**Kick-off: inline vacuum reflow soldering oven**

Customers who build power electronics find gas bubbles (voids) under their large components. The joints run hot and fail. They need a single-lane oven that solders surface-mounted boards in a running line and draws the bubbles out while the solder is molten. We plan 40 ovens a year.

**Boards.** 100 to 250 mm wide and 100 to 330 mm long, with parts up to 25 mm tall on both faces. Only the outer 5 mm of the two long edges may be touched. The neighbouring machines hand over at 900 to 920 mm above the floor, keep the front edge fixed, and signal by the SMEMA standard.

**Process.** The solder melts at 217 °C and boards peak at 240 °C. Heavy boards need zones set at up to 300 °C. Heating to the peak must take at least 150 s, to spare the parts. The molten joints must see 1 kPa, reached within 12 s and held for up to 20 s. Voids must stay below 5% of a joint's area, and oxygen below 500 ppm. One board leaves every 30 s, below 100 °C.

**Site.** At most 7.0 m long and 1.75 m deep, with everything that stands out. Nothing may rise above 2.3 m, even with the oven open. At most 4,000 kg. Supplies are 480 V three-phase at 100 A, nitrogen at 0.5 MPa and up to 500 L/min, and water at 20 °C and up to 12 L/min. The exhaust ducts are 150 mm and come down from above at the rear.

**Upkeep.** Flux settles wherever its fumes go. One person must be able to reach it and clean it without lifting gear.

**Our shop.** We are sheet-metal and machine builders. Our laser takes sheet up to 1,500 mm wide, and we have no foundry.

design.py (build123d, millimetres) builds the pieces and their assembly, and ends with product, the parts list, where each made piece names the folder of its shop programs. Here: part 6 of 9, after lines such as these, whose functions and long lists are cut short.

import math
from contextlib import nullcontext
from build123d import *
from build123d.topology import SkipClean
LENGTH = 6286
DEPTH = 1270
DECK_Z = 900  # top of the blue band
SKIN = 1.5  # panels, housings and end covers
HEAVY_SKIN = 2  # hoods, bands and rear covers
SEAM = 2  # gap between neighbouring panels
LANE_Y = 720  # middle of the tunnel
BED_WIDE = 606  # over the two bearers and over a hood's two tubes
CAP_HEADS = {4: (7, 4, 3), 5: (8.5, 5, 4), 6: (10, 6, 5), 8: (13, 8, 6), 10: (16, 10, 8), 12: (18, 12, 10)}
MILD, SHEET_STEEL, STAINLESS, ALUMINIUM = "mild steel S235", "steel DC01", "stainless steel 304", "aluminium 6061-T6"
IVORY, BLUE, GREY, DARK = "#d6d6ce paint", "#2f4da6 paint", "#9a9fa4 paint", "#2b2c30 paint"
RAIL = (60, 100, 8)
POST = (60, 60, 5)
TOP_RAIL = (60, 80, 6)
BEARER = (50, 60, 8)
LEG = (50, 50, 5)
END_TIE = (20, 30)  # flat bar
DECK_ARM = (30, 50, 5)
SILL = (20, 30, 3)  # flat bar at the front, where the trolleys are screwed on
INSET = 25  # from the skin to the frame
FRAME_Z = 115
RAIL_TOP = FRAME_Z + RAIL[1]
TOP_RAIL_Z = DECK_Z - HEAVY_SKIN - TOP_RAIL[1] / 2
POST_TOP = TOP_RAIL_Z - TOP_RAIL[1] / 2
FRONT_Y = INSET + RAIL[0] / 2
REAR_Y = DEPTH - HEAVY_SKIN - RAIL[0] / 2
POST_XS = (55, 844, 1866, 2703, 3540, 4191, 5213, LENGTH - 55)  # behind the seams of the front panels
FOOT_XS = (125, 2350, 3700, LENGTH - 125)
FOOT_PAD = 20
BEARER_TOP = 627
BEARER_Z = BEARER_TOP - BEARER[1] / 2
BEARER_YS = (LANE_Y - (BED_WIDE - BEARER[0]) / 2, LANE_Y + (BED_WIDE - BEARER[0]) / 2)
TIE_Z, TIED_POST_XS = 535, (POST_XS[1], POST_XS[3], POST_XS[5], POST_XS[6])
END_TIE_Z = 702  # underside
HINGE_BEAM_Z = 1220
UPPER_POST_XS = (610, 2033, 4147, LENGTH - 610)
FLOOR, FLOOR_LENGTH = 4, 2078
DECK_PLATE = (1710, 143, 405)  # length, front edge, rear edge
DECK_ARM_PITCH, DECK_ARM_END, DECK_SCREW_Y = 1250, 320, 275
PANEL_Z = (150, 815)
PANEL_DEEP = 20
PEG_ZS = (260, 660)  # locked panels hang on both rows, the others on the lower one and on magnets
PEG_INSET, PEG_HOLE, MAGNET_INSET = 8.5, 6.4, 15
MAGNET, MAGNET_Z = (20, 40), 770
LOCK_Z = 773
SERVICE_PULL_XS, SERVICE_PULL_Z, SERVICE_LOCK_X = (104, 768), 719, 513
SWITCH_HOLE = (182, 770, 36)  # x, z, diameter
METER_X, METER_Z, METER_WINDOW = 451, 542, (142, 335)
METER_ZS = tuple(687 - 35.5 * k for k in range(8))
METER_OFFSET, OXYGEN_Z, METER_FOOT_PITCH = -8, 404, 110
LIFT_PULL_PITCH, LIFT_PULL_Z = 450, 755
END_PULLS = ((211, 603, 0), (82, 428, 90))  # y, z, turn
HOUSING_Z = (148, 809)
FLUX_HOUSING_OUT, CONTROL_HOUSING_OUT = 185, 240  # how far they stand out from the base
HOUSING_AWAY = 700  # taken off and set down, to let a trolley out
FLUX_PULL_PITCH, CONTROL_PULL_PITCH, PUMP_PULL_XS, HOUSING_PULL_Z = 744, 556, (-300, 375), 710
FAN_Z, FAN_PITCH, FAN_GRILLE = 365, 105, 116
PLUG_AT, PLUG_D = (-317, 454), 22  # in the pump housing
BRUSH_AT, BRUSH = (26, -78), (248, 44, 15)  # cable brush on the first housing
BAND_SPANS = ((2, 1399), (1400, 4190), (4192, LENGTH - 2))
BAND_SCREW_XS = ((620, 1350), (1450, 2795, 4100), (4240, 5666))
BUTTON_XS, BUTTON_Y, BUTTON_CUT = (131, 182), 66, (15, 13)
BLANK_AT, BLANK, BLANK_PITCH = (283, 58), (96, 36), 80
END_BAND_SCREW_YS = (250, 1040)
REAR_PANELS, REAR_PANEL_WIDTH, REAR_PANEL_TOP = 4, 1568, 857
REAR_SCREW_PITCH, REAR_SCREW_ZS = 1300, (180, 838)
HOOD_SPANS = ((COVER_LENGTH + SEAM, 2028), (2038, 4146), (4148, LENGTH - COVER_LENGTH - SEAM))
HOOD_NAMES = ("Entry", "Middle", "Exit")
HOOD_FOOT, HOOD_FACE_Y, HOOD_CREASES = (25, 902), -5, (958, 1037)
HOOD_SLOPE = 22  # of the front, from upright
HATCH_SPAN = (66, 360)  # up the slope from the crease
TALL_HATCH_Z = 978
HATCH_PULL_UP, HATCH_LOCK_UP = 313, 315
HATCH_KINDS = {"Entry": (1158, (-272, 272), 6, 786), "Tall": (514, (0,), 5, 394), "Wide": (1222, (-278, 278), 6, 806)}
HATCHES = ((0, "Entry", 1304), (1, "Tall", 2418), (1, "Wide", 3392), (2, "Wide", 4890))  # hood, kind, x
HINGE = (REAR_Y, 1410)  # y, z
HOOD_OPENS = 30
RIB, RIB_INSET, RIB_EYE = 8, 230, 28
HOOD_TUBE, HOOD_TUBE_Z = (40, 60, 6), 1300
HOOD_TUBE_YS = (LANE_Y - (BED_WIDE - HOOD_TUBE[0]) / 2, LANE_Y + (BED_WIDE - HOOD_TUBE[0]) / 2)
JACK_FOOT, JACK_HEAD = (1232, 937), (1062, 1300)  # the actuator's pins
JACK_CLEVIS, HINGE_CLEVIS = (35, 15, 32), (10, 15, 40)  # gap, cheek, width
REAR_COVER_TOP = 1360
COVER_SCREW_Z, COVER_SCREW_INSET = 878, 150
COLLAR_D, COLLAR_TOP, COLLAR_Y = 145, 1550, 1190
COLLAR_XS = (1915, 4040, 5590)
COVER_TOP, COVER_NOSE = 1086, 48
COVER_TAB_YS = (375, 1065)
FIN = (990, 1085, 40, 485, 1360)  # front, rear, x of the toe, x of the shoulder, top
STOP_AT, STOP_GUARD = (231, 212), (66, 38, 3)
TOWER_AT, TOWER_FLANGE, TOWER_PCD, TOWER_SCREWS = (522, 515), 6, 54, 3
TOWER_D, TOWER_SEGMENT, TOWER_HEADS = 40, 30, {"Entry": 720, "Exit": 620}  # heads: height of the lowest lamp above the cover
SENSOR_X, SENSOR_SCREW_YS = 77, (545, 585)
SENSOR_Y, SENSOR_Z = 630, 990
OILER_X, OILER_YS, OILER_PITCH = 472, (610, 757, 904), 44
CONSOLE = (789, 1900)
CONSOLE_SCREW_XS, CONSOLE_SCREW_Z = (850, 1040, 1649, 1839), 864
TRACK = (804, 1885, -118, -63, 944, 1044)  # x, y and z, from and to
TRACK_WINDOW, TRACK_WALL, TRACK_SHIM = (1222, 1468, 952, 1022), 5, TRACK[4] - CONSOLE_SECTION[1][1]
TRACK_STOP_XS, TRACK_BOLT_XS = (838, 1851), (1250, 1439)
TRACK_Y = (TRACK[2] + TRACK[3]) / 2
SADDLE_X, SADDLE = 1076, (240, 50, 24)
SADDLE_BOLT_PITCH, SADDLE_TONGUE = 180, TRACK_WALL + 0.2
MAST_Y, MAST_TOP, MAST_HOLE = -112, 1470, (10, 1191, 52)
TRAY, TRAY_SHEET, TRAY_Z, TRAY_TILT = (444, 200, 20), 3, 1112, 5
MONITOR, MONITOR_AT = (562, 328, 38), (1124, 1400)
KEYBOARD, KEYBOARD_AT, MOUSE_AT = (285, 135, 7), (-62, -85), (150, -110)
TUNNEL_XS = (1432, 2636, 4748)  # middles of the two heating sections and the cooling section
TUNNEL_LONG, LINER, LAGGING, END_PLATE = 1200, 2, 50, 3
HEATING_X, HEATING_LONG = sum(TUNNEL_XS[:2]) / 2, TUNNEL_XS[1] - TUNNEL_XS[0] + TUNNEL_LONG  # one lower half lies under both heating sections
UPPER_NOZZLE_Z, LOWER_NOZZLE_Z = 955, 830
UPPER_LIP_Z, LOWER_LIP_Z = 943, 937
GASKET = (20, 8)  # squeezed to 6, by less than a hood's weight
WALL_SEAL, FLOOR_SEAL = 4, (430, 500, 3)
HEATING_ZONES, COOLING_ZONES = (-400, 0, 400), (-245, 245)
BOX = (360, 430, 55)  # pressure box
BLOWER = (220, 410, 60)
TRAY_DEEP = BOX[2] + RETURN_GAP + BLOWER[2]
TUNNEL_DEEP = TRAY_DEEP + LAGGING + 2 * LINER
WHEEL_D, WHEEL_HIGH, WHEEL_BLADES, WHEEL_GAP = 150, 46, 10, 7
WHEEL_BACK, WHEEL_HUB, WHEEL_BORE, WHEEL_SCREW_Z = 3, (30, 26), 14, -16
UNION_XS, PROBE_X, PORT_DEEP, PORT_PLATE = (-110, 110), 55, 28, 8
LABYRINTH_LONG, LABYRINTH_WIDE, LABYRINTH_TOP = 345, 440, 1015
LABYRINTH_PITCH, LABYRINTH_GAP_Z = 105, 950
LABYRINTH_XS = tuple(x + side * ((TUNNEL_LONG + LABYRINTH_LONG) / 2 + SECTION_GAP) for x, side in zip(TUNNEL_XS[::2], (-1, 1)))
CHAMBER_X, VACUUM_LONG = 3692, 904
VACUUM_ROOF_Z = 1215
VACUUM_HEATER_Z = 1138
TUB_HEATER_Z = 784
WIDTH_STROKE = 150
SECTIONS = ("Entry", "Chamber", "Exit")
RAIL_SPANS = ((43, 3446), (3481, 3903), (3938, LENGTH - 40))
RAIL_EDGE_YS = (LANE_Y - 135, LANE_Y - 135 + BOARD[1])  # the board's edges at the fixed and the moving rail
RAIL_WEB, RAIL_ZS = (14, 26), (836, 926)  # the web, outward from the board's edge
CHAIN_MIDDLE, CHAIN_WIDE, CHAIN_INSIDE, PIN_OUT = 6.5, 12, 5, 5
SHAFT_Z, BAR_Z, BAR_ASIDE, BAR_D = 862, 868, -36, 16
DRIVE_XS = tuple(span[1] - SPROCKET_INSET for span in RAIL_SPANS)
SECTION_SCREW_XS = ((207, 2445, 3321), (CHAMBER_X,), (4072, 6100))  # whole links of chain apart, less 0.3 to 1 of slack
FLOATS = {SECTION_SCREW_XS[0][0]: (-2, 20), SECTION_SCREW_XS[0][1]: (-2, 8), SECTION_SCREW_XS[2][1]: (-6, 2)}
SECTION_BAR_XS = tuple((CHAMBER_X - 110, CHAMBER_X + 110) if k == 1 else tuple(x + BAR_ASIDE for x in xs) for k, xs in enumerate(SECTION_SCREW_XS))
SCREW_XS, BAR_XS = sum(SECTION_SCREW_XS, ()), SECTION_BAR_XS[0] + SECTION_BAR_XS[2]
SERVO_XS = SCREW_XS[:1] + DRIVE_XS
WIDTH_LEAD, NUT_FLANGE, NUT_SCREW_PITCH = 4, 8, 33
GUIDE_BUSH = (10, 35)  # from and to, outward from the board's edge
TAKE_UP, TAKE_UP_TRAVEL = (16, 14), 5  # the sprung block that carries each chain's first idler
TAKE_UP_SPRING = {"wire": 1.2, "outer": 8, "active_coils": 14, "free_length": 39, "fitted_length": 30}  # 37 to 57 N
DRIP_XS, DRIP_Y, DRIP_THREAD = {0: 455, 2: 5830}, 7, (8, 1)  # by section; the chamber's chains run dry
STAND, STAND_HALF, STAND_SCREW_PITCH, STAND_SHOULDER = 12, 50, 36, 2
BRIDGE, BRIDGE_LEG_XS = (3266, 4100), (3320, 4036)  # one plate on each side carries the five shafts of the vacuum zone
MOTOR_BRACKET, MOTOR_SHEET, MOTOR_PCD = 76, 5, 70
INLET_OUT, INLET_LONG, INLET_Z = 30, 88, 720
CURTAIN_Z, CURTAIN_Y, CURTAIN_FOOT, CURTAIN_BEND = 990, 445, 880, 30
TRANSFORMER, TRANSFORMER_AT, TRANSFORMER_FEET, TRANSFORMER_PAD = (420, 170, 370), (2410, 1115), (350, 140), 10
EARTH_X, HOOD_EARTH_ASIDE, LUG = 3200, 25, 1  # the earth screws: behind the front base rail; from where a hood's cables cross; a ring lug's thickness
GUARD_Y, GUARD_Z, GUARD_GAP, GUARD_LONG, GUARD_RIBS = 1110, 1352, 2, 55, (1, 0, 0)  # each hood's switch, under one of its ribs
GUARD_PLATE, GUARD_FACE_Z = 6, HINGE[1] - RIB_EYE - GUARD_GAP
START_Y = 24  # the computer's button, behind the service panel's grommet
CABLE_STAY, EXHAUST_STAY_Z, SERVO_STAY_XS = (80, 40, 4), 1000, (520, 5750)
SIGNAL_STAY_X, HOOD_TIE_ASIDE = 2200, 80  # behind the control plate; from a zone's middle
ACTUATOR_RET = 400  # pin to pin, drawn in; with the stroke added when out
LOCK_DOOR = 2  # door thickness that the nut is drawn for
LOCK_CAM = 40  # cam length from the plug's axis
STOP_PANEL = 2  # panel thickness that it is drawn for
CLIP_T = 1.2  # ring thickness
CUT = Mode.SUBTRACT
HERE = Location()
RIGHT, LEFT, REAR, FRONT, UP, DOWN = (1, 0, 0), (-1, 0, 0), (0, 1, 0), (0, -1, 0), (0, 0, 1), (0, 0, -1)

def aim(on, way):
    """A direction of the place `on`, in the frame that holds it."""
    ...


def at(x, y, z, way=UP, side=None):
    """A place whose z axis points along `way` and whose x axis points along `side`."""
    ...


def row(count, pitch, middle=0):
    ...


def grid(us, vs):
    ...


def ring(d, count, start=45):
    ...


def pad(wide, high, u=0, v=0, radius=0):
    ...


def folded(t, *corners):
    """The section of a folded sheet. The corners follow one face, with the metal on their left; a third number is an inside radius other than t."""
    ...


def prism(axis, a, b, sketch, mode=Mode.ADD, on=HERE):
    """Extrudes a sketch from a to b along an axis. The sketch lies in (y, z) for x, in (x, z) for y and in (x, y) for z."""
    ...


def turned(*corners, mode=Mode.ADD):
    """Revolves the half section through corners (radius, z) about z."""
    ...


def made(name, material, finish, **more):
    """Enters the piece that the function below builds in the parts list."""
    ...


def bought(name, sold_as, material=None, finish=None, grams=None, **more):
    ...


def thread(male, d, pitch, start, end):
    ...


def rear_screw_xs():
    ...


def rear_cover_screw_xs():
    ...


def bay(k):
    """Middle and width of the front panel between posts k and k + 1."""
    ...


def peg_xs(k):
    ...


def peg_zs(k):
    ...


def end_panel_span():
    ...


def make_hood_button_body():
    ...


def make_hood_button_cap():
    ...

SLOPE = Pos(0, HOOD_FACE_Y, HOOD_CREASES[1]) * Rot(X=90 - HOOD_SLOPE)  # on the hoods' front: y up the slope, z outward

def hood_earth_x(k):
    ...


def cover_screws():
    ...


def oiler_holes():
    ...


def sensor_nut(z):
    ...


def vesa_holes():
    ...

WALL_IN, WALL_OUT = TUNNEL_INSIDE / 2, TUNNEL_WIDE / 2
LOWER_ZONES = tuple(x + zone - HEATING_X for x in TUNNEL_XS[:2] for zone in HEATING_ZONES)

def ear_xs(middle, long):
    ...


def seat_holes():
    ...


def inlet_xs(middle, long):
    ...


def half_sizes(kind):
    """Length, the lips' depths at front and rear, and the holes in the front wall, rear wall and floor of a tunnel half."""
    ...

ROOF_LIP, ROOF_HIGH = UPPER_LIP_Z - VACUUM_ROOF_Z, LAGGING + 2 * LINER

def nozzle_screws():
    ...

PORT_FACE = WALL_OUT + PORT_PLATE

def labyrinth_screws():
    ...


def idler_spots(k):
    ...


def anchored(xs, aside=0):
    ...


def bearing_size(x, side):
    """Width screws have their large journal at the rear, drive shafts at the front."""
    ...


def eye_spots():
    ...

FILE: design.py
@bought("Guard switch", "inductive safety interlock switch M12 x 1 with lock nut, two outputs, range 4, 24 V", "brass", "nickel", 30, threads=[thread(True, 12, 1, (0, 0, 0), (0, 0, 10 - GUARD_LONG))])
def make_guard_switch():
    with BuildPart() as switch:
        turned((0, -GUARD_LONG), (5, -GUARD_LONG), (5, 10 - GUARD_LONG), (6, 10 - GUARD_LONG), (6, -0.5), (5.5, 0), (0, 0))
        sensor_nut(GUARD_Z + GUARD_PLATE - GUARD_FACE_Z)
    return switch.part


@bought("Start button", "snap-in push button 24 x 24, 1 NO, 24 V", "PA6", "black plastic", 11)
def make_start_button():
    with BuildPart() as button:
        add([make_hood_button_body(), make_hood_button_cap()])
    return button.part


@made("Button bracket", SHEET_STEEL, DARK)
def make_button_bracket():
    with BuildPart() as bracket:
        prism("x", -20, 20, folded(HEAVY_SKIN, (FRONT_Y - START_Y, POST_TOP - SWITCH_HOLE[1]), (0, POST_TOP - SWITCH_HOLE[1]), (0, -20)))
        prism("y", 0, HEAVY_SKIN, pad(*BUTTON_CUT), CUT)
    return bracket.part


# ---------------------------------------------------------------- Layout: where each copy stands, what holds it and when it goes in

PLACES, BODIES = {}, {"frame": []}
JOINS, JOINTS, STOPS, LOOPS, COUPLES, DRIVES, SPRINGS = [], [], [], [], [], [], []
# Set screws, and the screws of motors, fans, castors and the pump, go in with thread locker: a ceramic one inside the tunnel.
SCREW_STANDARDS = {"Cap": "ISO4762", "Button": "ISO7380", "Set": "ISO4026"}


def put(name, spot, body="frame"):
    """Places one copy of a piece and gives its name."""
    PLACES.setdefault(name, []).append(spot)
    copy = f"{name}-{len(PLACES[name])}"
    BODIES.setdefault(body, []).append(copy)
    return copy


def fix(name, spot, how, *others, body="frame"):
    """Places one copy and joins it to others."""
    copy = put(name, spot, body)
    JOINS.extend([copy, other, how] for other in others)
    return copy


def screws(name, way, points, on=HERE, body="frame", via=()):
    """Places screws whose heads face `way`, and gives the step that drives them. `via` are further moves on their way out."""
    kind, _, size = name.split()
    bought(name, f"{SCREW_STANDARDS[kind]} {size}", finish="stainless")
    placed, out, travel = [put(name, on * at(*point, way), body) for point in points], aim(on, way), int(size.split("x")[1]) + 4
    return step(placed, path=[[travel * v for v in out], *via]) if via else step(placed, out, travel)


def step(copies, way=None, travel=None, **more):
    return {"put": [copies] if isinstance(copies, str) else list(copies), **({"from": list(way), "travel": travel} if way else {}), **more}


def group(name, steps, way=None, travel=None, **more):
    return [{"group": name, "steps": steps}, step("@" + name, way, travel, **more)]


def joint(name, kind, on, spot, axis, limits=None, **more):
    """A joint that moves the body of the same name."""
    JOINTS.append({"name": name, "type": kind, "on": on, "moves": name, "at": list(spot.position), "axis": list(axis), **({"range": list(limits)} if limits else {}), **more})


def copies(name, piece):
    return [spot * piece for spot in PLACES[name]]


def fit_frame():
    """The welded frame, MIG welded in a jig."""
    rail_z, inner = FRAME_Z + RAIL[1] / 2, INSET + RAIL[0]
    front = put("Front base rail", Pos(INSET, FRONT_Y, rail_z))
    members = [fix("Cross member", Pos(x, inner, rail_z), "weld", front) for x in POST_XS]
    rear = fix("Rear base rail", Pos(INSET, REAR_Y, rail_z), "weld", *members)
    front_posts = [fix("Post", Pos(x, FRONT_Y, RAIL_TOP), "weld", front) for x in POST_XS]
    rear_posts = [fix("Post", Pos(x, REAR_Y, RAIL_TOP), "weld", rear) for x in POST_XS]
    legs = [[fix("Leg", Pos(x, y, RAIL_TOP), "weld", member) for x, member in zip(POST_XS, members)] for y in BEARER_YS]
    ties = [fix("Rear tie", Pos(x, BEARER_YS[1] + LEG[0] / 2, TIE_Z), "weld", post, leg) for x, post, leg in zip(POST_XS, rear_posts, legs[1]) if x in TIED_POST_XS]
    tops = [fix("Bearer", Pos(INSET, y, BEARER_Z), "weld", *under) for y, under in zip(BEARER_YS, legs)]
    front_top = fix("Front top rail", Pos(INSET, FRONT_Y, TOP_RAIL_Z), "weld", *front_posts)
    rear_top = fix("Rear top rail", Pos(INSET, REAR_Y, TOP_RAIL_Z), "weld", *rear_posts)
    uppers = [fix("Upper post", Pos(x, REAR_Y, TOP_RAIL_Z + TOP_RAIL[1] / 2), "weld", rear_top) for x in UPPER_POST_XS]
    beam = fix("Hinge beam", Pos(UPPER_POST_XS[0], REAR_Y, HINGE_BEAM_Z), "weld", *uppers)
    arm_xs = [x for middle in row(3, DECK_PLATE[0] + SEAM, LENGTH / 2) for x in row(2, DECK_ARM_PITCH, middle)]
    arms = [fix("Deck arm", Pos(x, inner, DECK_Z - HEAVY_SKIN - DECK_ARM[1] / 2), "weld", front_top) for x in arm_xs]
    sill = fix("Front sill", Pos(INSET, INSET - SILL[0] / 2, FRAME_Z + SILL[1] / 2), "weld", front)
    stay = fix("Cable stay", Pos(UPPER_POST_XS[-1] - POST[0] / 2, REAR_Y - POST[1] / 4, EXHAUST_STAY_Z), "weld", uppers[-1])
    rests = [fix("Cable stay", at(x, BEARER_YS[0] - BEARER[2], BEARER_TOP, RIGHT, DOWN), "weld", tops[0]) for x in SERVO_STAY_XS]
    rests.append(fix("Pipe stay", Pos(POST_XS[-2], LANE_Y, RAIL_TOP), "weld", members[-2]))
    steps = [step(front), step(members, UP, 150), step(rear, UP, 150), step(front_posts + rear_posts + legs[0] + legs[1], UP, 100), step(ties, UP, 400), *fit_cable_ways()]
    steps += [step(tops + [front_top, rear_top], UP, 400), step(uppers + arms, UP, 100), step(beam, UP, 100), step([sill, stay], FRONT, 100), step(rests, UP, 100)]
    for k, x, way in ((0, INSET - SILL[0] / 2, LEFT), (-1, LENGTH - INSET + SILL[0] / 2, RIGHT)):
        tie = fix("End tie", Pos(x, INSET, END_TIE_Z + END_TIE[1] / 2), "weld", front_posts[k], rear_posts[k])
        steps.append(step([tie, fix("End sill", Pos(x, INSET, FRAME_Z + SILL[1] / 2), "weld", members[k])], way, 100))
    under = [fix("Foot pad", Pos(x, y, FRAME_Z), "weld", rail) for y, rail in ((FRONT_Y, front), (REAR_Y, rear)) for x in FOOT_XS]
    for name, middle in zip(("End", "Middle", "End"), row(3, FLOOR_LENGTH + 1, LENGTH / 2)):
        above = [member for x, member in zip(POST_XS, members) if abs(x - middle) < FLOOR_LENGTH / 2]
        under.append(fix(f"{name} floor plate", Pos(middle, (FRONT_Y + REAR_Y) / 2, FRAME_Z), "weld", *above))
    return steps + [step(under, DOWN, 80), step(fix("Transformer pad", Pos(*TRANSFORMER_AT, FRAME_Z - FLOOR), "weld", "Middle floor plate-1"), DOWN, 80)]


def fit_feet():
    spots = grid(FOOT_XS, (FRONT_Y, REAR_Y))
    nuts = [put("Foot nut", Pos(x, y, FRAME_Z - FOOT_PAD - 10)) for x, y in spots]
    feet = [put("Levelling foot", Pos(x, y, 0)) for x, y in spots]
    return [s for foot, nut in zip(feet, nuts) for s in group(foot.lower(), [step(foot), step(nut, UP, 80)], DOWN, 80)]


def fit_panel_mounts():
    """Pegs and lock keepers, welded to the frame before it is painted."""
    front = [fix("Panel peg", at(x, INSET, z, FRONT), "weld", f"Post-{k + side + 1}" if z > RAIL_TOP else "Front base rail-1") for k in range(7) for side, x in enumerate(peg_xs(k)) for z in peg_zs(k)]
    front += [fix("Lock keeper", Pos(x, INSET, LOCK_Z + LOCK_CAM - 8), "weld", "Front top rail-1") for x in (SERVICE_LOCK_X, bay(4)[0])]
    front += [fix("Corner trim", Pos(POST_XS[-1] + SEAM / 2, 0, PANEL_Z[0]), "weld", "Post-8"), fix("Button bracket", Pos(SWITCH_HOLE[0], START_Y, SWITCH_HOLE[1]), "weld", "Front top rail-1")]
    steps, (middle, wide) = [step(front, FRONT, 60)], end_panel_span()
    for x, way, posts in ((INSET, LEFT, (1, 9)), (LENGTH - INSET, RIGHT, (8, 16))):
        steps.append(step([fix("Panel peg", at(x, y, PEG_ZS[0], way), "weld", f"Post-{n}") for y, n in zip(row(2, wide - 2 * PEG_INSET, middle), posts)], way, 60))
    return steps


def fit_pulls(panel, spots, body):
    return step([fix("Recessed pull", spot, "snap", panel, body=body) for spot in spots], aim(spots[0], UP), 40)


def fit_lock(spot, body, path):
    """A cam lock, locked with its cam upward; `spot` has z out of the panel and y up. Gives the steps for the barrel, and the step for the cam once the panel hangs."""
    spot, name = spot * Rot(Z=90), body + " lock"
    barrel, plug = put("Lock barrel", spot, body), put("Lock plug", spot, name)
    joint(name, "hinge", body, spot, aim(spot, UP), (0, 90), holds_by=[plug, barrel])
    return [step(barrel, aim(spot, UP), 50), step(put("Lock nut", spot * Pos(0, 0, LOCK_DOOR - SKIN), body), aim(spot, DOWN), 50)], step(plug, path=path)


def fit_bands():
    steps = []
    for name, span, xs in zip(("Entry band", "Middle band", "Exit band"), BAND_SPANS, BAND_SCREW_XS):
        steps += [step(put(name, Pos(span[0], 0, DECK_Z)), UP, 700), screws("Button screw M5x10", UP, [(x, FRONT_Y, DECK_Z) for x in xs])]
    for name, x, way in (("Entry end band", 0, LEFT), ("Exit end band", LENGTH, RIGHT)):
        plate = put(name, Pos(x, 0, DECK_Z))
        tabs = [fix("Cover tab", at(x - way[0] * SKIN, y, DECK_Z, UP, way), "weld", plate) for y in COVER_TAB_YS]
        steps += group(name.lower(), [step(plate), step(tabs, UP, 60)], way, 100)
        steps.append(screws("Button screw M5x10", DOWN, [(x - way[0] * (INSET - END_TIE[0] / 2), y, END_TIE_Z - SKIN) for y in END_BAND_SCREW_YS]))
    for x in BUTTON_XS:
        spot = Pos(x, BUTTON_Y, DECK_Z)
        steps.append(step([fix("Hood button body", spot, "snap", "Entry band-1"), put("Hood button cap", spot)], UP, 60))
    steps += [step(put("Blanking plate", Pos(*BLANK_AT, DECK_Z)), UP, 60), screws("Button screw M4x10", UP, [(x, BLANK_AT[1], DECK_Z + SKIN) for x in row(2, BLANK_PITCH, BLANK_AT[0])])]
    middles = row(3, DECK_PLATE[0] + SEAM, LENGTH / 2)
    steps.append(step([put("Deck plate", Pos(x, 0, DECK_Z - HEAVY_SKIN)) for x in middles], UP, 700))
    return steps + [screws("Button screw M5x10", UP, [(x, y, DECK_Z) for middle in middles for x, y in grid(row(2, DECK_ARM_PITCH, middle), [DECK_SCREW_Y])])]


def fit_meters():
    plate = put("Meter plate", Pos(METER_X, 0, RAIL_TOP))
    meters = [fix("Flow meter", at(METER_X + METER_OFFSET, 2.5, z, FRONT), "snap", plate) for z in METER_ZS]
    meters.append(fix("Oxygen readout", at(METER_X + METER_OFFSET, 2.5, OXYGEN_Z, FRONT), "snap", plate))
    return [step(plate, FRONT, 150), screws("Cap screw M6x12", UP, [(x, FRONT_Y, RAIL_TOP + HEAVY_SKIN) for x in row(2, METER_FOOT_PITCH, METER_X)]), step(meters, FRONT, 80)]


def fit_housing(body, k, front, sides, out, pull_xs):
    middle, wide = bay(k)
    spot = Pos(middle, 0, HOUSING_Z[0])
    magnets = [fix("Panel magnet", at(x, INSET, MAGNET_Z, FRONT), "glue", f"Post-{k + side + 1}") for side, x in enumerate(row(2, wide - 2 * MAGNET_INSET, middle))]
    shell = put(front, spot, body)
    cheeks = [fix(f"{sides} {hand} side", spot * Pos(x, 0, 0), "weld", shell, body=body) for hand, x in (("left", -wide / 2), ("right", wide / 2))]
    steps = [step(shell), step(cheeks, REAR, 300), fit_pulls(shell, [at(middle + x, -out, HOUSING_PULL_Z, FRONT) for x in pull_xs], body)]
    if front == "Control housing":
        seat, name = at(middle, SKIN - out, FAN_Z, REAR), f"bay fan {k - 1}"
        fan = [put("Bay fan frame", seat, body), put("Bay fan rotor", seat, name)]
        steps += [step(fan, REAR, 300), screws("Button screw M4x10", FRONT, [(x, -out, z) for x, z in grid(row(2, FAN_PITCH, middle), row(2, FAN_PITCH, FAN_Z))], body=body)]
    if k == 1:
        steps.append(step(fix("Cable brush", Pos(middle + BRUSH_AT[0], BRUSH_AT[1], HOUSING_Z[1]), "glue", shell, body=body), UP, 40))
    if front == "Pump housing":
        steps.append(step(fix("Hole plug", at(middle + PLUG_AT[0], -out, PLUG_AT[1], FRONT), "snap", shell, body=body), FRONT, 40))
    joint(body, "slide", "frame", at(peg_xs(k)[0], PANEL_DEEP, PEG_ZS[0]), FRONT, (0, HOUSING_AWAY), loose=True)  # pulled off its magnets and pegs, and carried
    if front == "Control housing":
        joint(name, "hinge", body, seat, REAR)
        DRIVES.append({"joint": name, "by": fan, "rated": 0.01, "peak": 0.02, "speed": 15000, "brake": False})
    return [step(magnets, FRONT, 300)] + group(body, steps, FRONT, 400)


def fit_panels():
    steps = []
    for body, k, name, pull_xs, pull_z, lock_x, path in (
        ("service panel", 0, "Service panel", SERVICE_PULL_XS, SERVICE_PULL_Z, SERVICE_LOCK_X, [[0, DEPTH + 50, 0]]),
        ("lift panel", 4, "Lift panel", row(2, LIFT_PULL_PITCH, bay(4)[0]), LIFT_PULL_Z, bay(4)[0], [[0, 100, 0], [200, 0, -480], [0, DEPTH, 0]]),
    ):
        panel = put(name, Pos(bay(k)[0], 0, PANEL_Z[0]), body)
        joint(body, "slide", "frame", at(peg_xs(k)[0], PANEL_DEEP, peg_zs(k)[1]), FRONT, (0, 300), comes_out=True, after={body + " lock": 90})
        peg = next(n for n, spot in enumerate(PLACES["Panel peg"], 1) if spot.position.X == peg_xs(k)[0])
        STOPS.append({"joint": body, "at": 0, "between": [panel, f"Panel peg-{peg}"]})
        barrel, cam = fit_lock(at(lock_x, 0, LOCK_Z, FRONT), body, path)
        inner = [step(panel), fit_pulls(panel, [at(x, 0, pull_z, FRONT) for x in pull_xs], body), *barrel]
        if k == 0:
            inner.append(step(fix("Switch grommet", at(SWITCH_HOLE[0], 0, SWITCH_HOLE[1], FRONT), "snap", panel, body=body), FRONT, 30))
        steps += group(body, inner, FRONT, 300) + [cam]
    for name, x, way, side, posts in (("Entry panel", 0, LEFT, FRONT, (1, 9)), ("Exit panel", LENGTH, RIGHT, REAR, (8, 16))):
        body, face = name.lower(), x - way[0] * INSET
        magnets = [fix("Panel magnet", at(face, y, PEG_ZS[1], way), "glue", f"Post-{n}") for y, n in zip((FRONT_Y, REAR_Y), posts)]
        panel = put(name, at(x, end_panel_span()[0], PANEL_Z[0], UP, side), body)
        joint(body, "slide", "frame", at(face, PANEL_DEEP + SEAM + PEG_INSET, PEG_ZS[0]), way, (0, 300), loose=True)
        steps += [step(magnets, way, 60), *group(body, [step(panel), fit_pulls(panel, [at(x, y, z, way, side) * Rot(Z=turn) for y, z, turn in END_PULLS], body)], way, 100)]
    steps += fit_housing("first flux housing", 1, "Flux housing", "Housing", FLUX_HOUSING_OUT, row(2, FLUX_PULL_PITCH))
    steps += fit_housing("left control housing", 2, "Control housing", "Control", CONTROL_HOUSING_OUT, row(2, CONTROL_PULL_PITCH))
    steps += fit_housing("right control housing", 3, "Control housing", "Control", CONTROL_HOUSING_OUT, row(2, CONTROL_PULL_PITCH))
    steps += fit_housing("second flux housing", 5, "Flux housing", "Housing", FLUX_HOUSING_OUT, row(2, FLUX_PULL_PITCH))
    steps += fit_housing("pump housing", 6, "Pump housing", "Housing", FLUX_HOUSING_OUT, PUMP_PULL_XS)
    steps.append(step([put("Rear panel", Pos(x, DEPTH, PANEL_Z[0])) for x in row(REAR_PANELS, REAR_PANEL_WIDTH + SEAM, LENGTH / 2)], REAR, 60))
    return steps + [screws("Button screw M5x10", REAR, [(x, DEPTH, z) for x, z in grid(rear_screw_xs(), REAR_SCREW_ZS)])]


def rib_xs(k):
    return HOOD_SPANS[k][0] + RIB_INSET, HOOD_SPANS[k][1] - RIB_INSET


def fit_clevises():
    hinges = [fix("Hinge clevis", Pos(x, *HINGE), "weld", "Hinge beam-1") for k in range(3) for x in rib_xs(k)]
    feet = [fix("Actuator clevis", Pos(sum(span) / 2, *JACK_FOOT), "weld", "Rear top rail-1") for span in HOOD_SPANS]
    brackets = [fix("Guard bracket", Pos(rib_xs(k)[n], GUARD_Y, GUARD_Z), "weld", hinges[2 * k + n]) for k, n in enumerate(GUARD_RIBS)]
    return [step(hinges, UP, 100), step(feet, REAR, 100), step(brackets, FRONT, 40)]


def fit_pin(name, fork, x, centre, body="frame"):
    return step(put(name, at(x - fork[0] / 2 - fork[1], *centre, LEFT), body), LEFT, 80)


def fit_hood(k, tunnels):
    """A hood with its frame and actuator. `tunnels` are the steps that hang the upper tunnel in it."""
    (x0, x1), title = HOOD_SPANS[k], HOOD_NAMES[k]
    body, middle = f"{title.lower()} hood", (x0 + x1) / 2
    skin = put(f"{title} hood", Pos(x0, *HINGE), body)
    ribs = [fix("Hood rib", Pos(x, *HINGE), "weld", skin, body=body) for x in rib_xs(k)]
    tubes = [fix(f"{title} hood tube", Pos(x0, y, HOOD_TUBE_Z), "weld", *ribs, body=body) for y in HOOD_TUBE_YS]
    fork = fix("Actuator clevis", at(middle, *JACK_HEAD, REAR), "weld", tubes[1], body=body)
    ledges = []
    for _, kind, x in (hatch for hatch in HATCHES if hatch[0] == k):
        low = at(0, HOOD_FACE_Y, TALL_HATCH_Z - SEAM, FRONT) if kind == "Tall" else SLOPE * Pos(0, HATCH_SPAN[0] - SEAM)
        spots = [low * Pos(x, 0), SLOPE * Pos(x, HATCH_SPAN[1] + SEAM) * Rot(Z=180)]
        ledges += [fix("Short hatch ledge" if kind == "Tall" else "Hatch ledge", spot, "weld", skin, body=body) for spot in spots]
    steps = [step(skin), step(ledges, REAR, 100), step(ribs, DOWN, 700), step(tubes, DOWN, 500), step(fork, DOWN, 500)]
    earth = put("Hood earth screw", Pos(hood_earth_x(k), HOOD_TUBE_YS[1], HOOD_TUBE_Z + HOOD_TUBE[1] / 2 + LUG), body)
    steps.append(step(earth, path=[[0, 0, 16], [0, -60, 0], [0, 0, -600]]))
    if k == 1:
        spot = at(CHAMBER_X - HOOD_TIE_ASIDE, HOOD_TUBE_YS[0] - HOOD_TUBE[0] / 4, HOOD_TUBE_Z + HOOD_TUBE[1] / 2, RIGHT, DOWN)
        web = fix("Hood web", Pos(middle, HOOD_TUBE_YS[1], HOOD_TUBE_Z + HOOD_TUBE[1] / 2), "weld", tubes[1], body=body)
        steps.append(step([fix("Cable stay", spot, "weld", tubes[0], body=body), web], path=[[0, -60, 0], [0, 0, -600]]))
    for outer, x, way in ((k == 0, x0, LEFT), (k == 2, x1 - HEAVY_SKIN, RIGHT)):
        steps.append(step(fix("Hood end wall" if outer else "Hood former", Pos(x, *HINGE), "weld", skin, body=body), way, 60))
    steps.append(step([fix("Hinge bush", at(x - RIB / 2, *HINGE, RIGHT), "press", rib, body=body) for x, rib in zip(rib_xs(k), ribs)], RIGHT, 20))
    joint(body, "hinge", "frame", at(middle, *HINGE), LEFT, (0, HOOD_OPENS))
    steps = group(body, steps + fit_hatches(k) + tunnels, UP, 700) + [fit_pin("Hinge pin", HINGE_CLEVIS, x, HINGE) for x in rib_xs(k)]

    line = Vector(0, JACK_HEAD[0] - JACK_FOOT[0], JACK_HEAD[1] - JACK_FOOT[1])
    way = tuple(line.normalized())
    foot = at(middle, *JACK_FOOT, way, (0, way[2], -way[1]))
    case, rod = f"{body} actuator", f"{body} rod"
    jack = [put("Actuator housing", foot, case), put("Actuator rod", foot * Pos(0, 0, line.length - ACTUATOR_RET), rod)]
    joint(case, "hinge", "frame", foot, LEFT, (-5, 5))
    joint(rod, "slide", case, foot, way, (0, 130))  # the limit switches are set to the shut hood, and 107 further out
    LOOPS.append({"between": [rod, body], "at": [middle, *JACK_HEAD], "axis": list(RIGHT)})
    # 10 kN at 5 mm/s on a lever of 0.19 to 0.21 m. The brake is the actuator's screw, which locks itself
    DRIVES.append({"joint": body, "by": jack, "rated": 1850, "peak": 2000, "speed": 1.4, "brake": True})
    return [step(jack, way, 500), fit_pin("Actuator pin", JACK_CLEVIS, middle, JACK_FOOT), *steps, fit_pin("Actuator pin", JACK_CLEVIS, middle, JACK_HEAD, body)]


def fit_hatches(k):
    steps = []
    for body, kind, x in ((f"hatch {n}", kind, x) for n, (hood, kind, x) in enumerate(HATCHES, 1) if hood == k):
        face = Pos(x, 0, 0) * SLOPE
        way = aim(Rot(X=90 - HOOD_SLOPE * (0.85 if kind == "Tall" else 1)), UP)
        panel = put(f"{kind} hatch", face, body)
        joint(body, "slide", f"{HOOD_NAMES[k].lower()} hood", face * Pos(0, sum(HATCH_SPAN) / 2), way, (0, 60), loose=True, after={body + " lock": 90})
        pulls = fit_pulls(panel, [face * Pos(u, HATCH_PULL_UP) for u in row(2, HATCH_KINDS[kind][3])], body)
        barrel, cam = fit_lock(face * Pos(0, HATCH_LOCK_UP), body, [[50 * v for v in aim(face, DOWN)], [0, 0, -600]])
        steps += group(body, [step(panel), pulls, *barrel], way, 60) + [cam]
    return steps


def fit_rear_covers():
    steps = []
    for k, (title, (x0, x1)) in enumerate(zip(HOOD_NAMES, HOOD_SPANS)):
        cover = put(f"{title} rear cover", Pos(x0, DEPTH, REAR_COVER_TOP))
        inner = [step(cover), step(fix("Exhaust collar", Pos(COLLAR_XS[k], COLLAR_Y, REAR_COVER_TOP), "weld", cover), UP, 60)]
        if k != 1:
            inner.append(step(fix("Rear cover end", Pos(x1 - HEAVY_SKIN if k else x0, DEPTH, REAR_COVER_TOP), "weld", cover), RIGHT if k else LEFT, 60))
        steps += group(f"{title.lower()} rear cover", inner, REAR, 300)
    return steps + [screws("Button screw M5x10", REAR, [(x, DEPTH, z) for x, z in grid(rear_cover_screw_xs(), (COVER_SCREW_Z, HINGE_BEAM_Z))])]


def fit_end_cover(title, end, inward):
    def spot(x, y, z):
        return at(end + inward[0] * x, y, z, UP, inward)

    outward = (-inward[0], 0, 0)
    cover = put(f"{title} cover", Pos(end, 0, DECK_Z))
    front = fix("Fin front", spot(0, FIN[0] + SKIN / 2, COVER_TOP), "weld", cover)
    back = fix("Fin back", spot(0, FIN[1] + HEAVY_SKIN / 2, COVER_TOP), "weld", cover)
    steps = [step(cover), step(fix(f"{title} cover front", Pos(end, 0, DECK_Z), "weld", cover), FRONT, 60), step(fix("Cover back", spot(0, DEPTH - SKIN / 2, DECK_Z), "weld", cover), REAR, 60)]
    steps += [step([front, back], UP, 60), step(fix("Fin ridge", spot(0, (FIN[0] + SKIN + FIN[1]) / 2, COVER_TOP), "weld", front, back), UP, 400)]
    steps.append(step(fix("Cover doubler", at(end, 0, COVER_TOP - SKIN - 2, (0, 0, inward[0]), inward), "weld", cover), DOWN, 300))
    guard, tower, eye = (Pos(spot(*where).position) for where in ((*STOP_AT, COVER_TOP), (*TOWER_AT, COVER_TOP), (SENSOR_X, SENSOR_Y, SENSOR_Z)))
    button = guard * Pos(0, 0, SKIN)
    steps += [step(put("Stop guard", guard), UP, 400), step([put("Stop body", button), put("Stop head", button)], UP, 400)]
    steps += [step(put("Stop nut", button * Pos(0, 0, STOP_PANEL - 2 * SKIN)), DOWN, 300), step(put("Stop contacts", button), DOWN, 300)]
    lamps = [put(name, tower * Pos(0, 0, TOWER_HEADS[title] + k * TOWER_SEGMENT)) for k, name in enumerate(("Green lamp", "Amber lamp", "Red lamp"))]
    steps += [step([put(f"{title} tower pole", tower), *lamps], UP, 400), screws("Button screw M4x12", UP, [(*hole, TOWER_FLANGE) for hole in ring(TOWER_PCD, TOWER_SCREWS, 90)], tower)]
    steps += group(f"{title.lower()} board sensor", [step(put("Sensor bracket", eye)), step(put("Board sensor", eye), DOWN, 60)], DOWN, 300)
    steps.append(screws("Button screw M4x10", UP, [(eye.position.X, y, COVER_TOP) for y in SENSOR_SCREW_YS]))
    if title == "Entry":
        lids = [put("Oiler lid", Pos(OILER_X, y, COVER_TOP)) for y in OILER_YS]
        steps += [step(lids, UP, 400), screws("Button screw M4x10", UP, [(x, y, COVER_TOP + SKIN) for x, y in oiler_holes()])]
        steps.append(step(fix("Oil sight dome", Pos(OILER_X, OILER_YS[0], COVER_TOP + SKIN), "glue", lids[0]), UP, 400))
    return group(f"{title.lower()} cover", steps, outward, 700) + [screws("Button screw M5x10", outward, [(end, y, z) for y, z in cover_screws()])]


def fit_console():
    beam = put("Console beam", Pos(CONSOLE[0], 0, DECK_Z))
    back = fix("Console back", Pos(CONSOLE[0], 0, CONSOLE_SCREW_Z), "weld", beam)
    bosses = [fix("Console boss", at(x, -1, CONSOLE_SCREW_Z, REAR), "weld", back) for x in CONSOLE_SCREW_XS]
    ends = [step(fix("Console end", Pos(x, 0, DECK_Z), "weld", beam), way, 40) for x, way in ((CONSOLE[0], LEFT), (CONSOLE[1] - HEAVY_SKIN, RIGHT))]
    shim = fix("Track shim", Pos(sum(CONSOLE) / 2, TRACK_Y, TRACK[4] - TRACK_SHIM), "weld", beam)
    steps = group("console beam", [step(beam), step(back, REAR, 40), step(bosses, REAR, 40), *ends, step(shim, UP, 40)], FRONT, 200)
    steps.append(screws("Cap screw M6x40", FRONT, [(x, -5, CONSOLE_SCREW_Z) for x in CONSOLE_SCREW_XS]))

    top = TRACK[5]
    level = (TRACK[4] + top) / 2
    track = put("Monitor track", Pos(TRACK[0], TRACK_Y, level))
    ends = [step(fix("Track end", at(x, TRACK_Y, level, UP, side), "weld", track), way, 40) for x, side, way in ((TRACK[0], RIGHT, LEFT), (TRACK[1], LEFT, RIGHT))]
    steps += group("monitor track", [step(track), *ends], FRONT, 200)
    steps.append(screws("Button screw M6x12", UP, [(x, TRACK_Y, TRACK[4] + TRACK_WALL) for x in TRACK_BOLT_XS]))
    stops = screws("Cap screw M5x8", UP, [(x, TRACK_Y, top) for x in TRACK_STOP_XS])

    body, spot = "monitor", Pos(SADDLE_X, TRACK_Y, top)
    saddle, keeper, mast = put("Saddle", spot, body), put("Saddle keeper", spot * Pos(0, 0, -SADDLE_TONGUE), body), put("Monitor mast", spot * Pos(0, 0, SADDLE[2]), body)
    desk, screen = Pos(SADDLE_X, MAST_Y, TRAY_Z) * Rot(X=TRAY_TILT), at(MONITOR_AT[0], MAST_Y, MONITOR_AT[1], FRONT)
    tray = fix("Keyboard tray", desk, "weld", mast, body=body)
    steps += [stops, step(saddle, UP, 600), step(keeper, path=[[0, 0, -45], [sum(TRACK_WINDOW[:2]) / 2 - SADDLE_X, 0, 0], [0, -200, 0]])]
    steps += group("monitor mast", [step(mast), step(tray, FRONT, 60)], FRONT, 200)
    steps.append(screws("Cap screw M6x40", UP, [(x, 0, SADDLE[2] + 4) for x in row(2, SADDLE_BOLT_PITCH)], spot, body))
    steps += [step([put("Monitor case", screen, body), put("Monitor screen", screen, body)], FRONT, 300), screws("Button screw M4x10", REAR, [(x, MAST_Y + 4, z) for x, z in vesa_holes()], body=body)]
    steps.append(step([fix("Keyboard", desk * Pos(*KEYBOARD_AT), "rests", tray, body=body), fix("Mouse", desk * Pos(*MOUSE_AT) * Rot(Z=50), "rests", tray, body=body)], FRONT, 300))
    travel = [x - SADDLE_X + side * (SADDLE[0] + CAP_HEADS[5][0]) / 2 for x, side in zip(TRACK_STOP_XS, (1, -1))]
    joint(body, "slide", "frame", spot, RIGHT, travel)
    STOPS.extend({"joint": body, "at": end, "between": [saddle, screw]} for end, screw in zip(travel, stops["put"]))
    return steps


def fit_blower(name, seat, body):
    """Motor and wheel, which unbolt together. `seat` lies on the casing."""
    hub = seat * Pos(0, 0, -LAGGING - 2 * LINER - WHEEL_GAP)
    motor = [put("Blower motor", seat, body), put("Blower shaft", seat, name)]
    steps = [step(motor), step(put("Blower wheel", hub, name), aim(seat, DOWN), 60), screws("Set screw M6x8", RIGHT, [(WHEEL_BORE / 2 + 7, 0, WHEEL_SCREW_Z)], hub, name)]
    BLOWERS.append((name, body, seat, motor))
    return group(name, steps, aim(seat, UP), 130) + [screws("Cap screw M5x16", UP, [(*hole, 6) for hole in seat_holes()], seat, body)]


BLOWERS = []


def drive_blowers():
    for name, body, seat, motor in BLOWERS:
        joint(name, "hinge", body, seat, aim(seat, UP))
        DRIVES.append({"joint": name, "by": motor, "rated": 0.68, "peak": 1.4, "speed": 16800, "brake": False})


def fit_ports(on, zones, deep, body, name="Heater"):
    """Heaters or water unions, and thermocouples, screwed in from the front."""
    rods = [put(name, on * at(zone + x, -PORT_FACE, deep, FRONT), body) for zone in zones for x in (UNION_XS if name == "Water union" else [0])]
    return [step(rods + [put("Thermocouple", on * at(zone + PROBE_X, -PORT_FACE, deep, FRONT), body) for zone in zones], FRONT, 560)]

def fit_half(kind, on, zones, names, body="frame", rear=None, ends=("Lower end",) * 2):
    """A tunnel half, TIG welded gas-tight round its lagging, with its modules. Gives the steps, the casing and the end plates."""
    inward, outward, long = aim(on, DOWN), aim(on, UP), half_sizes(kind)[0]
    inner = put(f"{kind} tray", on, body)
    steps, boxes = [step(inner)], []
    for zone in zones:
        spot = on * Pos(zone, 0, 0)
        housing = fix("Blower housing", spot * Pos(0, 0, TRAY_DEEP - BLOWER[2]), "weld", inner, body=body)
        boxes.append(fix("Pressure box", spot, "weld", housing, body=body))
        steps += [step(fix("Blower seat", spot * Pos(0, 0, TRAY_DEEP + LINER), "weld", inner, body=body), outward, 60), step(housing, inward, 300)]
    if zones:
        steps.append(step(boxes, inward, 200))
    wall = WALL_IN + LINER + LAGGING / 2
    steps.append(step([put(f"{kind} front lagging", on * Pos(0, -wall, 0), body), put(f"{rear or kind} rear lagging", on * Pos(0, wall, 0), body)], outward, 700))
    steps.append(step(put(f"{kind} floor lagging", on * Pos(0, 0, TRAY_DEEP + LINER), body), outward, 100))
    outer = fix(f"{kind} casing", on, "weld", inner, body=body)
    turns = (0, 180 if ends[0] == ends[1] else 0)
    plates = [fix(f"{end} plate", on * Pos(x, 0, 0) * Rot(Z=turn), "weld", inner, outer, body=body) for end, x, turn in zip(ends, row(2, long + 2 * END_PLATE), turns)]
    steps += [step(outer, outward, 700), step(plates[0], aim(on, LEFT), 60), step(plates[1], aim(on, RIGHT), 60)]
    fitted = []
    if zones:
        cooled = kind == "Upper cooling"
        pads = [("Cooler plate", x) for x in zones] if cooled else [("Heater bar", zones[-2])]
        if kind == "Heating":  # a stand lies between these two
            pads += [("Short heater bar", zones[1]), ("Heater plate", zones[2])]
        steps.append(step([fix(name, on * Pos(x, -WALL_OUT, PORT_DEEP), "weld", outer, body=body) for name, x in pads], FRONT, 60))
        if cooled:
            fitted.append(step([put("Cooler core", on * Pos(zone, LINER - BOX[1] / 2, PORT_DEEP), body) for zone in zones], inward, 100))
        fitted += fit_ports(on, zones, PORT_DEEP, body, "Water union" if cooled else "Heater")
        fitted.append(step([put(f"{size} nozzle strip", on * Pos(zone, 0, 0), body) for zone in zones for size in ("Wide", "Narrow")], inward, 200))
        fitted.append(screws("Button screw M4x10", DOWN, [(zone + x, y, 0) for zone in zones for x, y in nozzle_screws()], on, body))
        for zone, name in zip(zones, names):
            fitted += fit_blower(name, on * Pos(zone, 0, TUNNEL_DEEP), body)
    return steps, fitted, outer, plates


def screw_ears(middle, long, z, body="frame"):
    return [screws("Cap screw M6x12", side, [(x, LANE_Y + side[1] * (BED_WIDE / 2 + END_PLATE), z) for x in ear_xs(middle, long)], body=body) for side in (FRONT, REAR)]


def turned_over(x):
    return Pos(x, LANE_Y, LOWER_NOZZLE_Z) * Rot(Y=180)


def labyrinth_spots():
    return at(TUNNEL_XS[0] - TUNNEL_LONG / 2, LANE_Y, LOWER_LIP_Z, UP, LEFT), at(TUNNEL_XS[2] + TUNNEL_LONG / 2, LANE_Y, LOWER_LIP_Z)


def fit_section_seal(name, on, long, end, plate, body="frame"):
    """Cements a seal on the end plate at the -x (0) or the +x (1) end of a tunnel half."""
    spot = on * Rot(Z=180 * (1 - end)) * Pos(long / 2, 0, 0)
    return step(fix(name, spot, "glue", plate, body=body), aim(spot, RIGHT), 60)


def fit_vacuum_zone(outer, plates):
    """The tub's heater, the two board sensors and the seals of the zone round the chamber. Silicone is bonded with RTV silicone."""
    on, under, deep = turned_over(CHAMBER_X), Pos(CHAMBER_X, LANE_Y, BEARER_TOP), LOWER_NOZZLE_Z - TUB_HEATER_Z
    eyes = [under * Pos(*spot, -PORT_PLATE) for spot in eye_spots()]
    steps = [step(fix("Heater plate", on * Pos(0, -WALL_OUT, deep), "weld", outer), FRONT, 60), step([fix("Eye boss", spot, "weld", outer) for spot in eyes], DOWN, 60)]
    steps += [*fit_ports(on, [0], deep, "frame", "Tub heater"), step([put("Board eye", spot) for spot in eyes], DOWN, 300), step(fix("Floor seal", under, "glue", outer), DOWN, 100)]
    return steps + [fit_section_seal("Lower section seal", on, VACUUM_LONG, end, plate) for end, plate in enumerate(plates)]


def fit_lower_tunnels():
    order = []
    for kind, x, zones, numbers, gasket, more in (
        ("Heating", HEATING_X, LOWER_ZONES, range(6, 0, -1), "Heating gasket", {}),
        ("Vacuum", CHAMBER_X, (), (), "Roof gasket", {"ends": ("Vacuum exit", "Vacuum entry")}),
        ("Cooling", TUNNEL_XS[2], (), (), "Tunnel gasket", {}),
    ):
        steps, fitted, outer, plates = fit_half(kind, turned_over(x), zones, [f"lower blower {n}" for n in numbers], **more)
        long, lips, *_ = half_sizes(kind)
        if kind != "Vacuum":
            spot = labyrinth_spots()[kind == "Cooling"]
            steps.append(step(fix("Labyrinth trough", spot, "weld", plates[kind == "Heating"]), aim(spot, RIGHT), 60))
        strips = [fix(gasket, Pos(x, y, LOWER_NOZZLE_Z - lip), "glue", f"{kind} tray-1") for y, lip in zip(row(2, WALL_IN + WALL_OUT + 10, LANE_Y), lips)]
        steps.append(step([fix("Gas inlet", across(u, LANE_Y - WALL_OUT - INLET_OUT, INLET_Z), "weld", outer, f"{kind} tray-1") for u in inlet_xs(x, long)], FRONT, INLET_LONG))
        if kind == "Vacuum":
            fitted = fit_vacuum_zone(outer, plates)
        if kind != "Cooling":
            name, u = ("Bridge seal", x) if kind == "Vacuum" else ("Stand seal", SCREW_XS[1])
            fitted += [step(fix(name, Pos(u, LANE_Y + side[1] * (WALL_OUT + WALL_SEAL / 2), SHAFT_Z), "glue", outer), side, 60) for side in (FRONT, REAR)]
        order += group(f"{kind.lower()} tunnel", steps + fit_flux_ducts(kind, outer) + fitted + [step(strips, UP, 300)], UP, 1100) + screw_ears(x, long + 2 * END_PLATE, BEARER_Z)
    return order


def fit_labyrinth_lids():
    order = []
    for n, x in enumerate(LABYRINTH_XS):
        spot = Pos(x, LANE_Y, LOWER_LIP_Z)
        lid = put("Labyrinth lid", spot)
        lance = fix("Curtain lance", Pos(x, LANE_Y, CURTAIN_Z), "weld", lid)
        baffles = [fix("Labyrinth baffle", Pos(u, LANE_Y, LABYRINTH_TOP), "weld", lid) for u in row(2, 2 * LABYRINTH_PITCH, x)]
        order += group(f"labyrinth {n + 1}", [step(lid), step(lance, FRONT, 500), step(baffles, DOWN, 100)], UP, 600)
        order.append(screws("Button screw M4x10", UP, [(*hole, LINER) for hole in labyrinth_screws()], spot))
    return order


def fit_vacuum_roof(body):
    on = Pos(CHAMBER_X, LANE_Y, VACUUM_ROOF_Z)
    inner = put("Roof tray", on, body)
    steps = [step(inner), step(fix("Blower seat", on * Pos(0, 0, LINER), "weld", inner, body=body), UP, 60)]
    steps.append(step(fix("Roof blower housing", on * Pos(0, 0, -BLOWER[2]), "weld", inner, body=body), DOWN, 300))
    steps += [step(put("Roof front lagging", on * Pos(0, -WALL_IN - LINER - LAGGING / 2, 0), body), FRONT, 100), step(put("Roof lagging", on * Pos(0, 0, LINER), body), UP, 100)]
    outer, deep = fix("Roof casing", on, "weld", inner, body=body), VACUUM_HEATER_Z - VACUUM_ROOF_Z
    steps.append(step(outer, UP, 400))
    steps += [step(fix(f"Roof {end} plate", on * Pos(x, 0, 0), "weld", inner, outer, body=body), way, 60) for end, x, way in zip(("entry", "exit"), row(2, VACUUM_LONG), (LEFT, RIGHT))]
    steps.append(step(fix("Heater plate", on * Pos(0, -WALL_OUT, deep), "weld", outer, body=body), FRONT, 60))
    steps.append(step([fix("Roof end gasket", on * Pos(x, 0, 0), "glue", inner, body=body) for x in row(2, VACUUM_LONG - GASKET[0])], DOWN, 300))
    steps += fit_ports(on, [0], deep, body) + fit_blower("chamber blower", on * Pos(0, 0, ROOF_HIGH), body)
    return group("vacuum roof", steps, DOWN, 650) + screw_ears(CHAMBER_X, VACUUM_LONG, HOOD_TUBE_Z, body)


def fit_upper_tunnel(k):
    body, x = f"{HOOD_NAMES[k].lower()} hood", TUNNEL_XS[k]
    kind, zones, names = ("Upper cooling", COOLING_ZONES, ["cooling blower 1", "cooling blower 2"]) if k == 2 else ("Upper heating", HEATING_ZONES, [f"upper blower {3 * k + n}" for n in (1, 2, 3)])
    on = Pos(x, LANE_Y, UPPER_NOZZLE_Z)
    steps, fitted, _, plates = fit_half(kind, on, zones, names, body, rear="Upper heating", ends=("Upper end",) * 2)
    fitted += [fit_section_seal("Upper section seal", on, TUNNEL_LONG, end, plates[end], body) for end in ((1,) if k == 1 else (0, 1))]
    return group(f"upper tunnel {k + 1}", steps + fitted, DOWN, 550) + screw_ears(x, TUNNEL_LONG, HOOD_TUBE_Z, body) + (fit_vacuum_roof(body) if k == 1 else [])


def across(x, y, z=SHAFT_Z, way=REAR):
    """A place on a cross shaft: z along the shaft, y upward."""
    return at(x, y, z, way, LEFT if way == REAR else RIGHT)


def fit_rail(k, moving):
    """A rail with its sprockets and chain."""
    title, side = SECTIONS[k], "moving" if moving else "fixed"
    section, edge, out = title.lower(), RAIL_EDGE_YS[moving], REAR if moving else FRONT
    body, drive, inward = f"{section} width" if moving else "frame", f"{section} conveyor", (0, -out[1], 0)

    def spot(x, v, z=SHAFT_Z, way=out):
        return across(x, edge + out[1] * v, z, way)

    rail = put(f"{title} {side} rail", Pos(RAIL_SPANS[k][0], edge, SHAFT_Z), body)
    hub = f"{section} sliding sprocket" if moving else drive
    sprocket = put("Drive sprocket", spot(DRIVE_XS[k], 0), hub)
    steps = [step(rail), step(fix("Sprocket bush", spot(DRIVE_XS[k], RAIL_WEB[0]), "press", rail, body=body), out, 30), step(sprocket, inward, 60)]
    if moving:
        steps.append(step(fix("Sprocket clip", spot(DRIVE_XS[k], RAIL_WEB[1] + 0.25), "snap", sprocket, body=hub), out, 30))
    chain = put(f"{title} pin chain", at(sum(RAIL_SPANS[k]) / 2, edge, SHAFT_Z, UP, RIGHT if moving else LEFT), body)
    take_up, first = f"{section} {side} take-up", idler_spots(k)[0][0]
    slider = put("Take up block", spot(first, RAIL_WEB[0]), take_up)
    seat = at(first + TAKE_UP[0] / 2, edge + out[1] * sum(RAIL_WEB) / 2, SHAFT_Z, RIGHT)
    spring = put("Take up spring", seat, body)
    joint(take_up, "slide", body, spot(first, sum(RAIL_WEB) / 2), RIGHT, (0, TAKE_UP_TRAVEL))
    SPRINGS.append({"copy": spring, "from": [body, list((seat * Pos(0, 0, TAKE_UP_SPRING["fitted_length"])).position)], "to": [take_up, list(seat.position)]})
    steps += [step(spring, LEFT, 80), step(slider, LEFT, 50)]
    idlers, pins = [], []
    for n, (x, z) in enumerate(idler_spots(k)):
        name, carrier = f"{section} {side} idler {n + 1}", body if n else take_up
        idlers.append(put("Idler sprocket", spot(x, 0, SHAFT_Z + z), name))
        pins.append(put("Idler pin", spot(x, RAIL_WEB[0] - 12, SHAFT_Z + z, inward), carrier))
        joint(name, "hinge", carrier, spot(x, CHAIN_MIDDLE, SHAFT_Z + z), REAR)
        COUPLES.append({"follows": name, "drive": drive, "between": [idlers[-1], sprocket], "belt": chain})
    STOPS.extend([{"joint": take_up, "at": 0, "between": [idlers[0], chain]}, {"joint": take_up, "at": TAKE_UP_TRAVEL, "between": [slider, rail]}])
    steps += [step(idlers, inward, 40), step(pins, inward, 50), step(chain, in_place="threaded")]
    if k in DRIP_XS:
        steps.append(step(put("Drip oiler", Pos(DRIP_XS[k], edge + out[1] * DRIP_Y, RAIL_ZS[1]), body), UP, 20))
    if moving:
        joint(hub, "slide", drive, spot(DRIVE_XS[k], RAIL_WEB[0]), FRONT, (0, WIDTH_STROKE))
        LOOPS.append({"between": [hub, body], "at": list(spot(DRIVE_XS[k], sum(RAIL_WEB) / 2).position), "axis": list(REAR)})
        steps.append(step([fix("Guide bush", spot(x, GUIDE_BUSH[0], BAR_Z), "press", rail, body=body) for x in anchored(SECTION_BAR_XS[k], BAR_ASIDE)], out, 40))
        for x in (x for x in SECTION_SCREW_XS[k] if x in FLOATS):
            guide = put("Rail slider", spot(x, 0), body)
            steps += [step(guide, out, 40), step(fix("Sprocket clip", spot(x + BAR_ASIDE, RAIL_WEB[0] - 0.25 - CLIP_T, BAR_Z), "snap", guide, body=body), inward, 30)]
        seats = [(x, GUIDE_BUSH[1] if x in FLOATS else RAIL_WEB[1]) for x in SECTION_SCREW_XS[k]]
        steps.append(step([put("Width nut", spot(x, v), body) for x, v in seats], out, 40))
        steps.append(screws("Cap screw M4x16", out, [(u, edge + v + NUT_FLANGE, SHAFT_Z) for x, v in seats for u in row(2, NUT_SCREW_PITCH, x)], body=body))
    return group(f"{section} {side} rail", steps, UP, 600) if k == 1 else group(f"{section} {side} rail", steps, path=[[0, 0, 20], [250 * (k - 1), 0, 0], [0, 0, 600]])


def motor_flange(x):
    return at(x, LANE_Y - BED_WIDE / 2 - STAND - MOTOR_BRACKET, SHAFT_Z, REAR)


def fit_bearings(shafts):
    """The plates that carry cross shafts at the front and rear: two stands for one shaft, or the two bridges. shafts: {x: (copy, body)}."""
    order, middle, legs = [], *((CHAMBER_X, BRIDGE_LEG_XS) if len(shafts) > 1 else (*shafts, list(shafts)))
    for side, bridge in ((FRONT, "Front bridge"), (REAR, "Rear bridge")):
        y, inward = LANE_Y + side[1] * (BED_WIDE + STAND) / 2, (0, -side[1], 0)
        plate = put(bridge if len(shafts) > 1 else f"{bearing_size(middle, side)} stand", at(middle, y, SHAFT_Z, UP, (side[1], 0, 0)))
        steps = [step(plate)] + [step(fix("Motor bracket", motor_flange(x), "weld", plate), FRONT, 40) for x in shafts if x in SERVO_XS and side == FRONT]
        for x, (shaft, body) in shafts.items():
            size, seat = bearing_size(x, side), at(x, y + side[1] * (STAND / 2 - STAND_SHOULDER), SHAFT_Z, inward)
            steps.append(step([fix(f"{size} bearing outer", seat, "press", plate), fix(f"{size} bearing inner", seat, "press", shaft, body=body)], inward, 30))
        order += group(plate.lower(), steps, side, 70)
        order.append(screws("Cap screw M6x20", side, [(u, y + side[1] * STAND / 2, BEARER_Z) for x in legs for u in row(2, STAND_SCREW_PITCH, x)]))
    return order
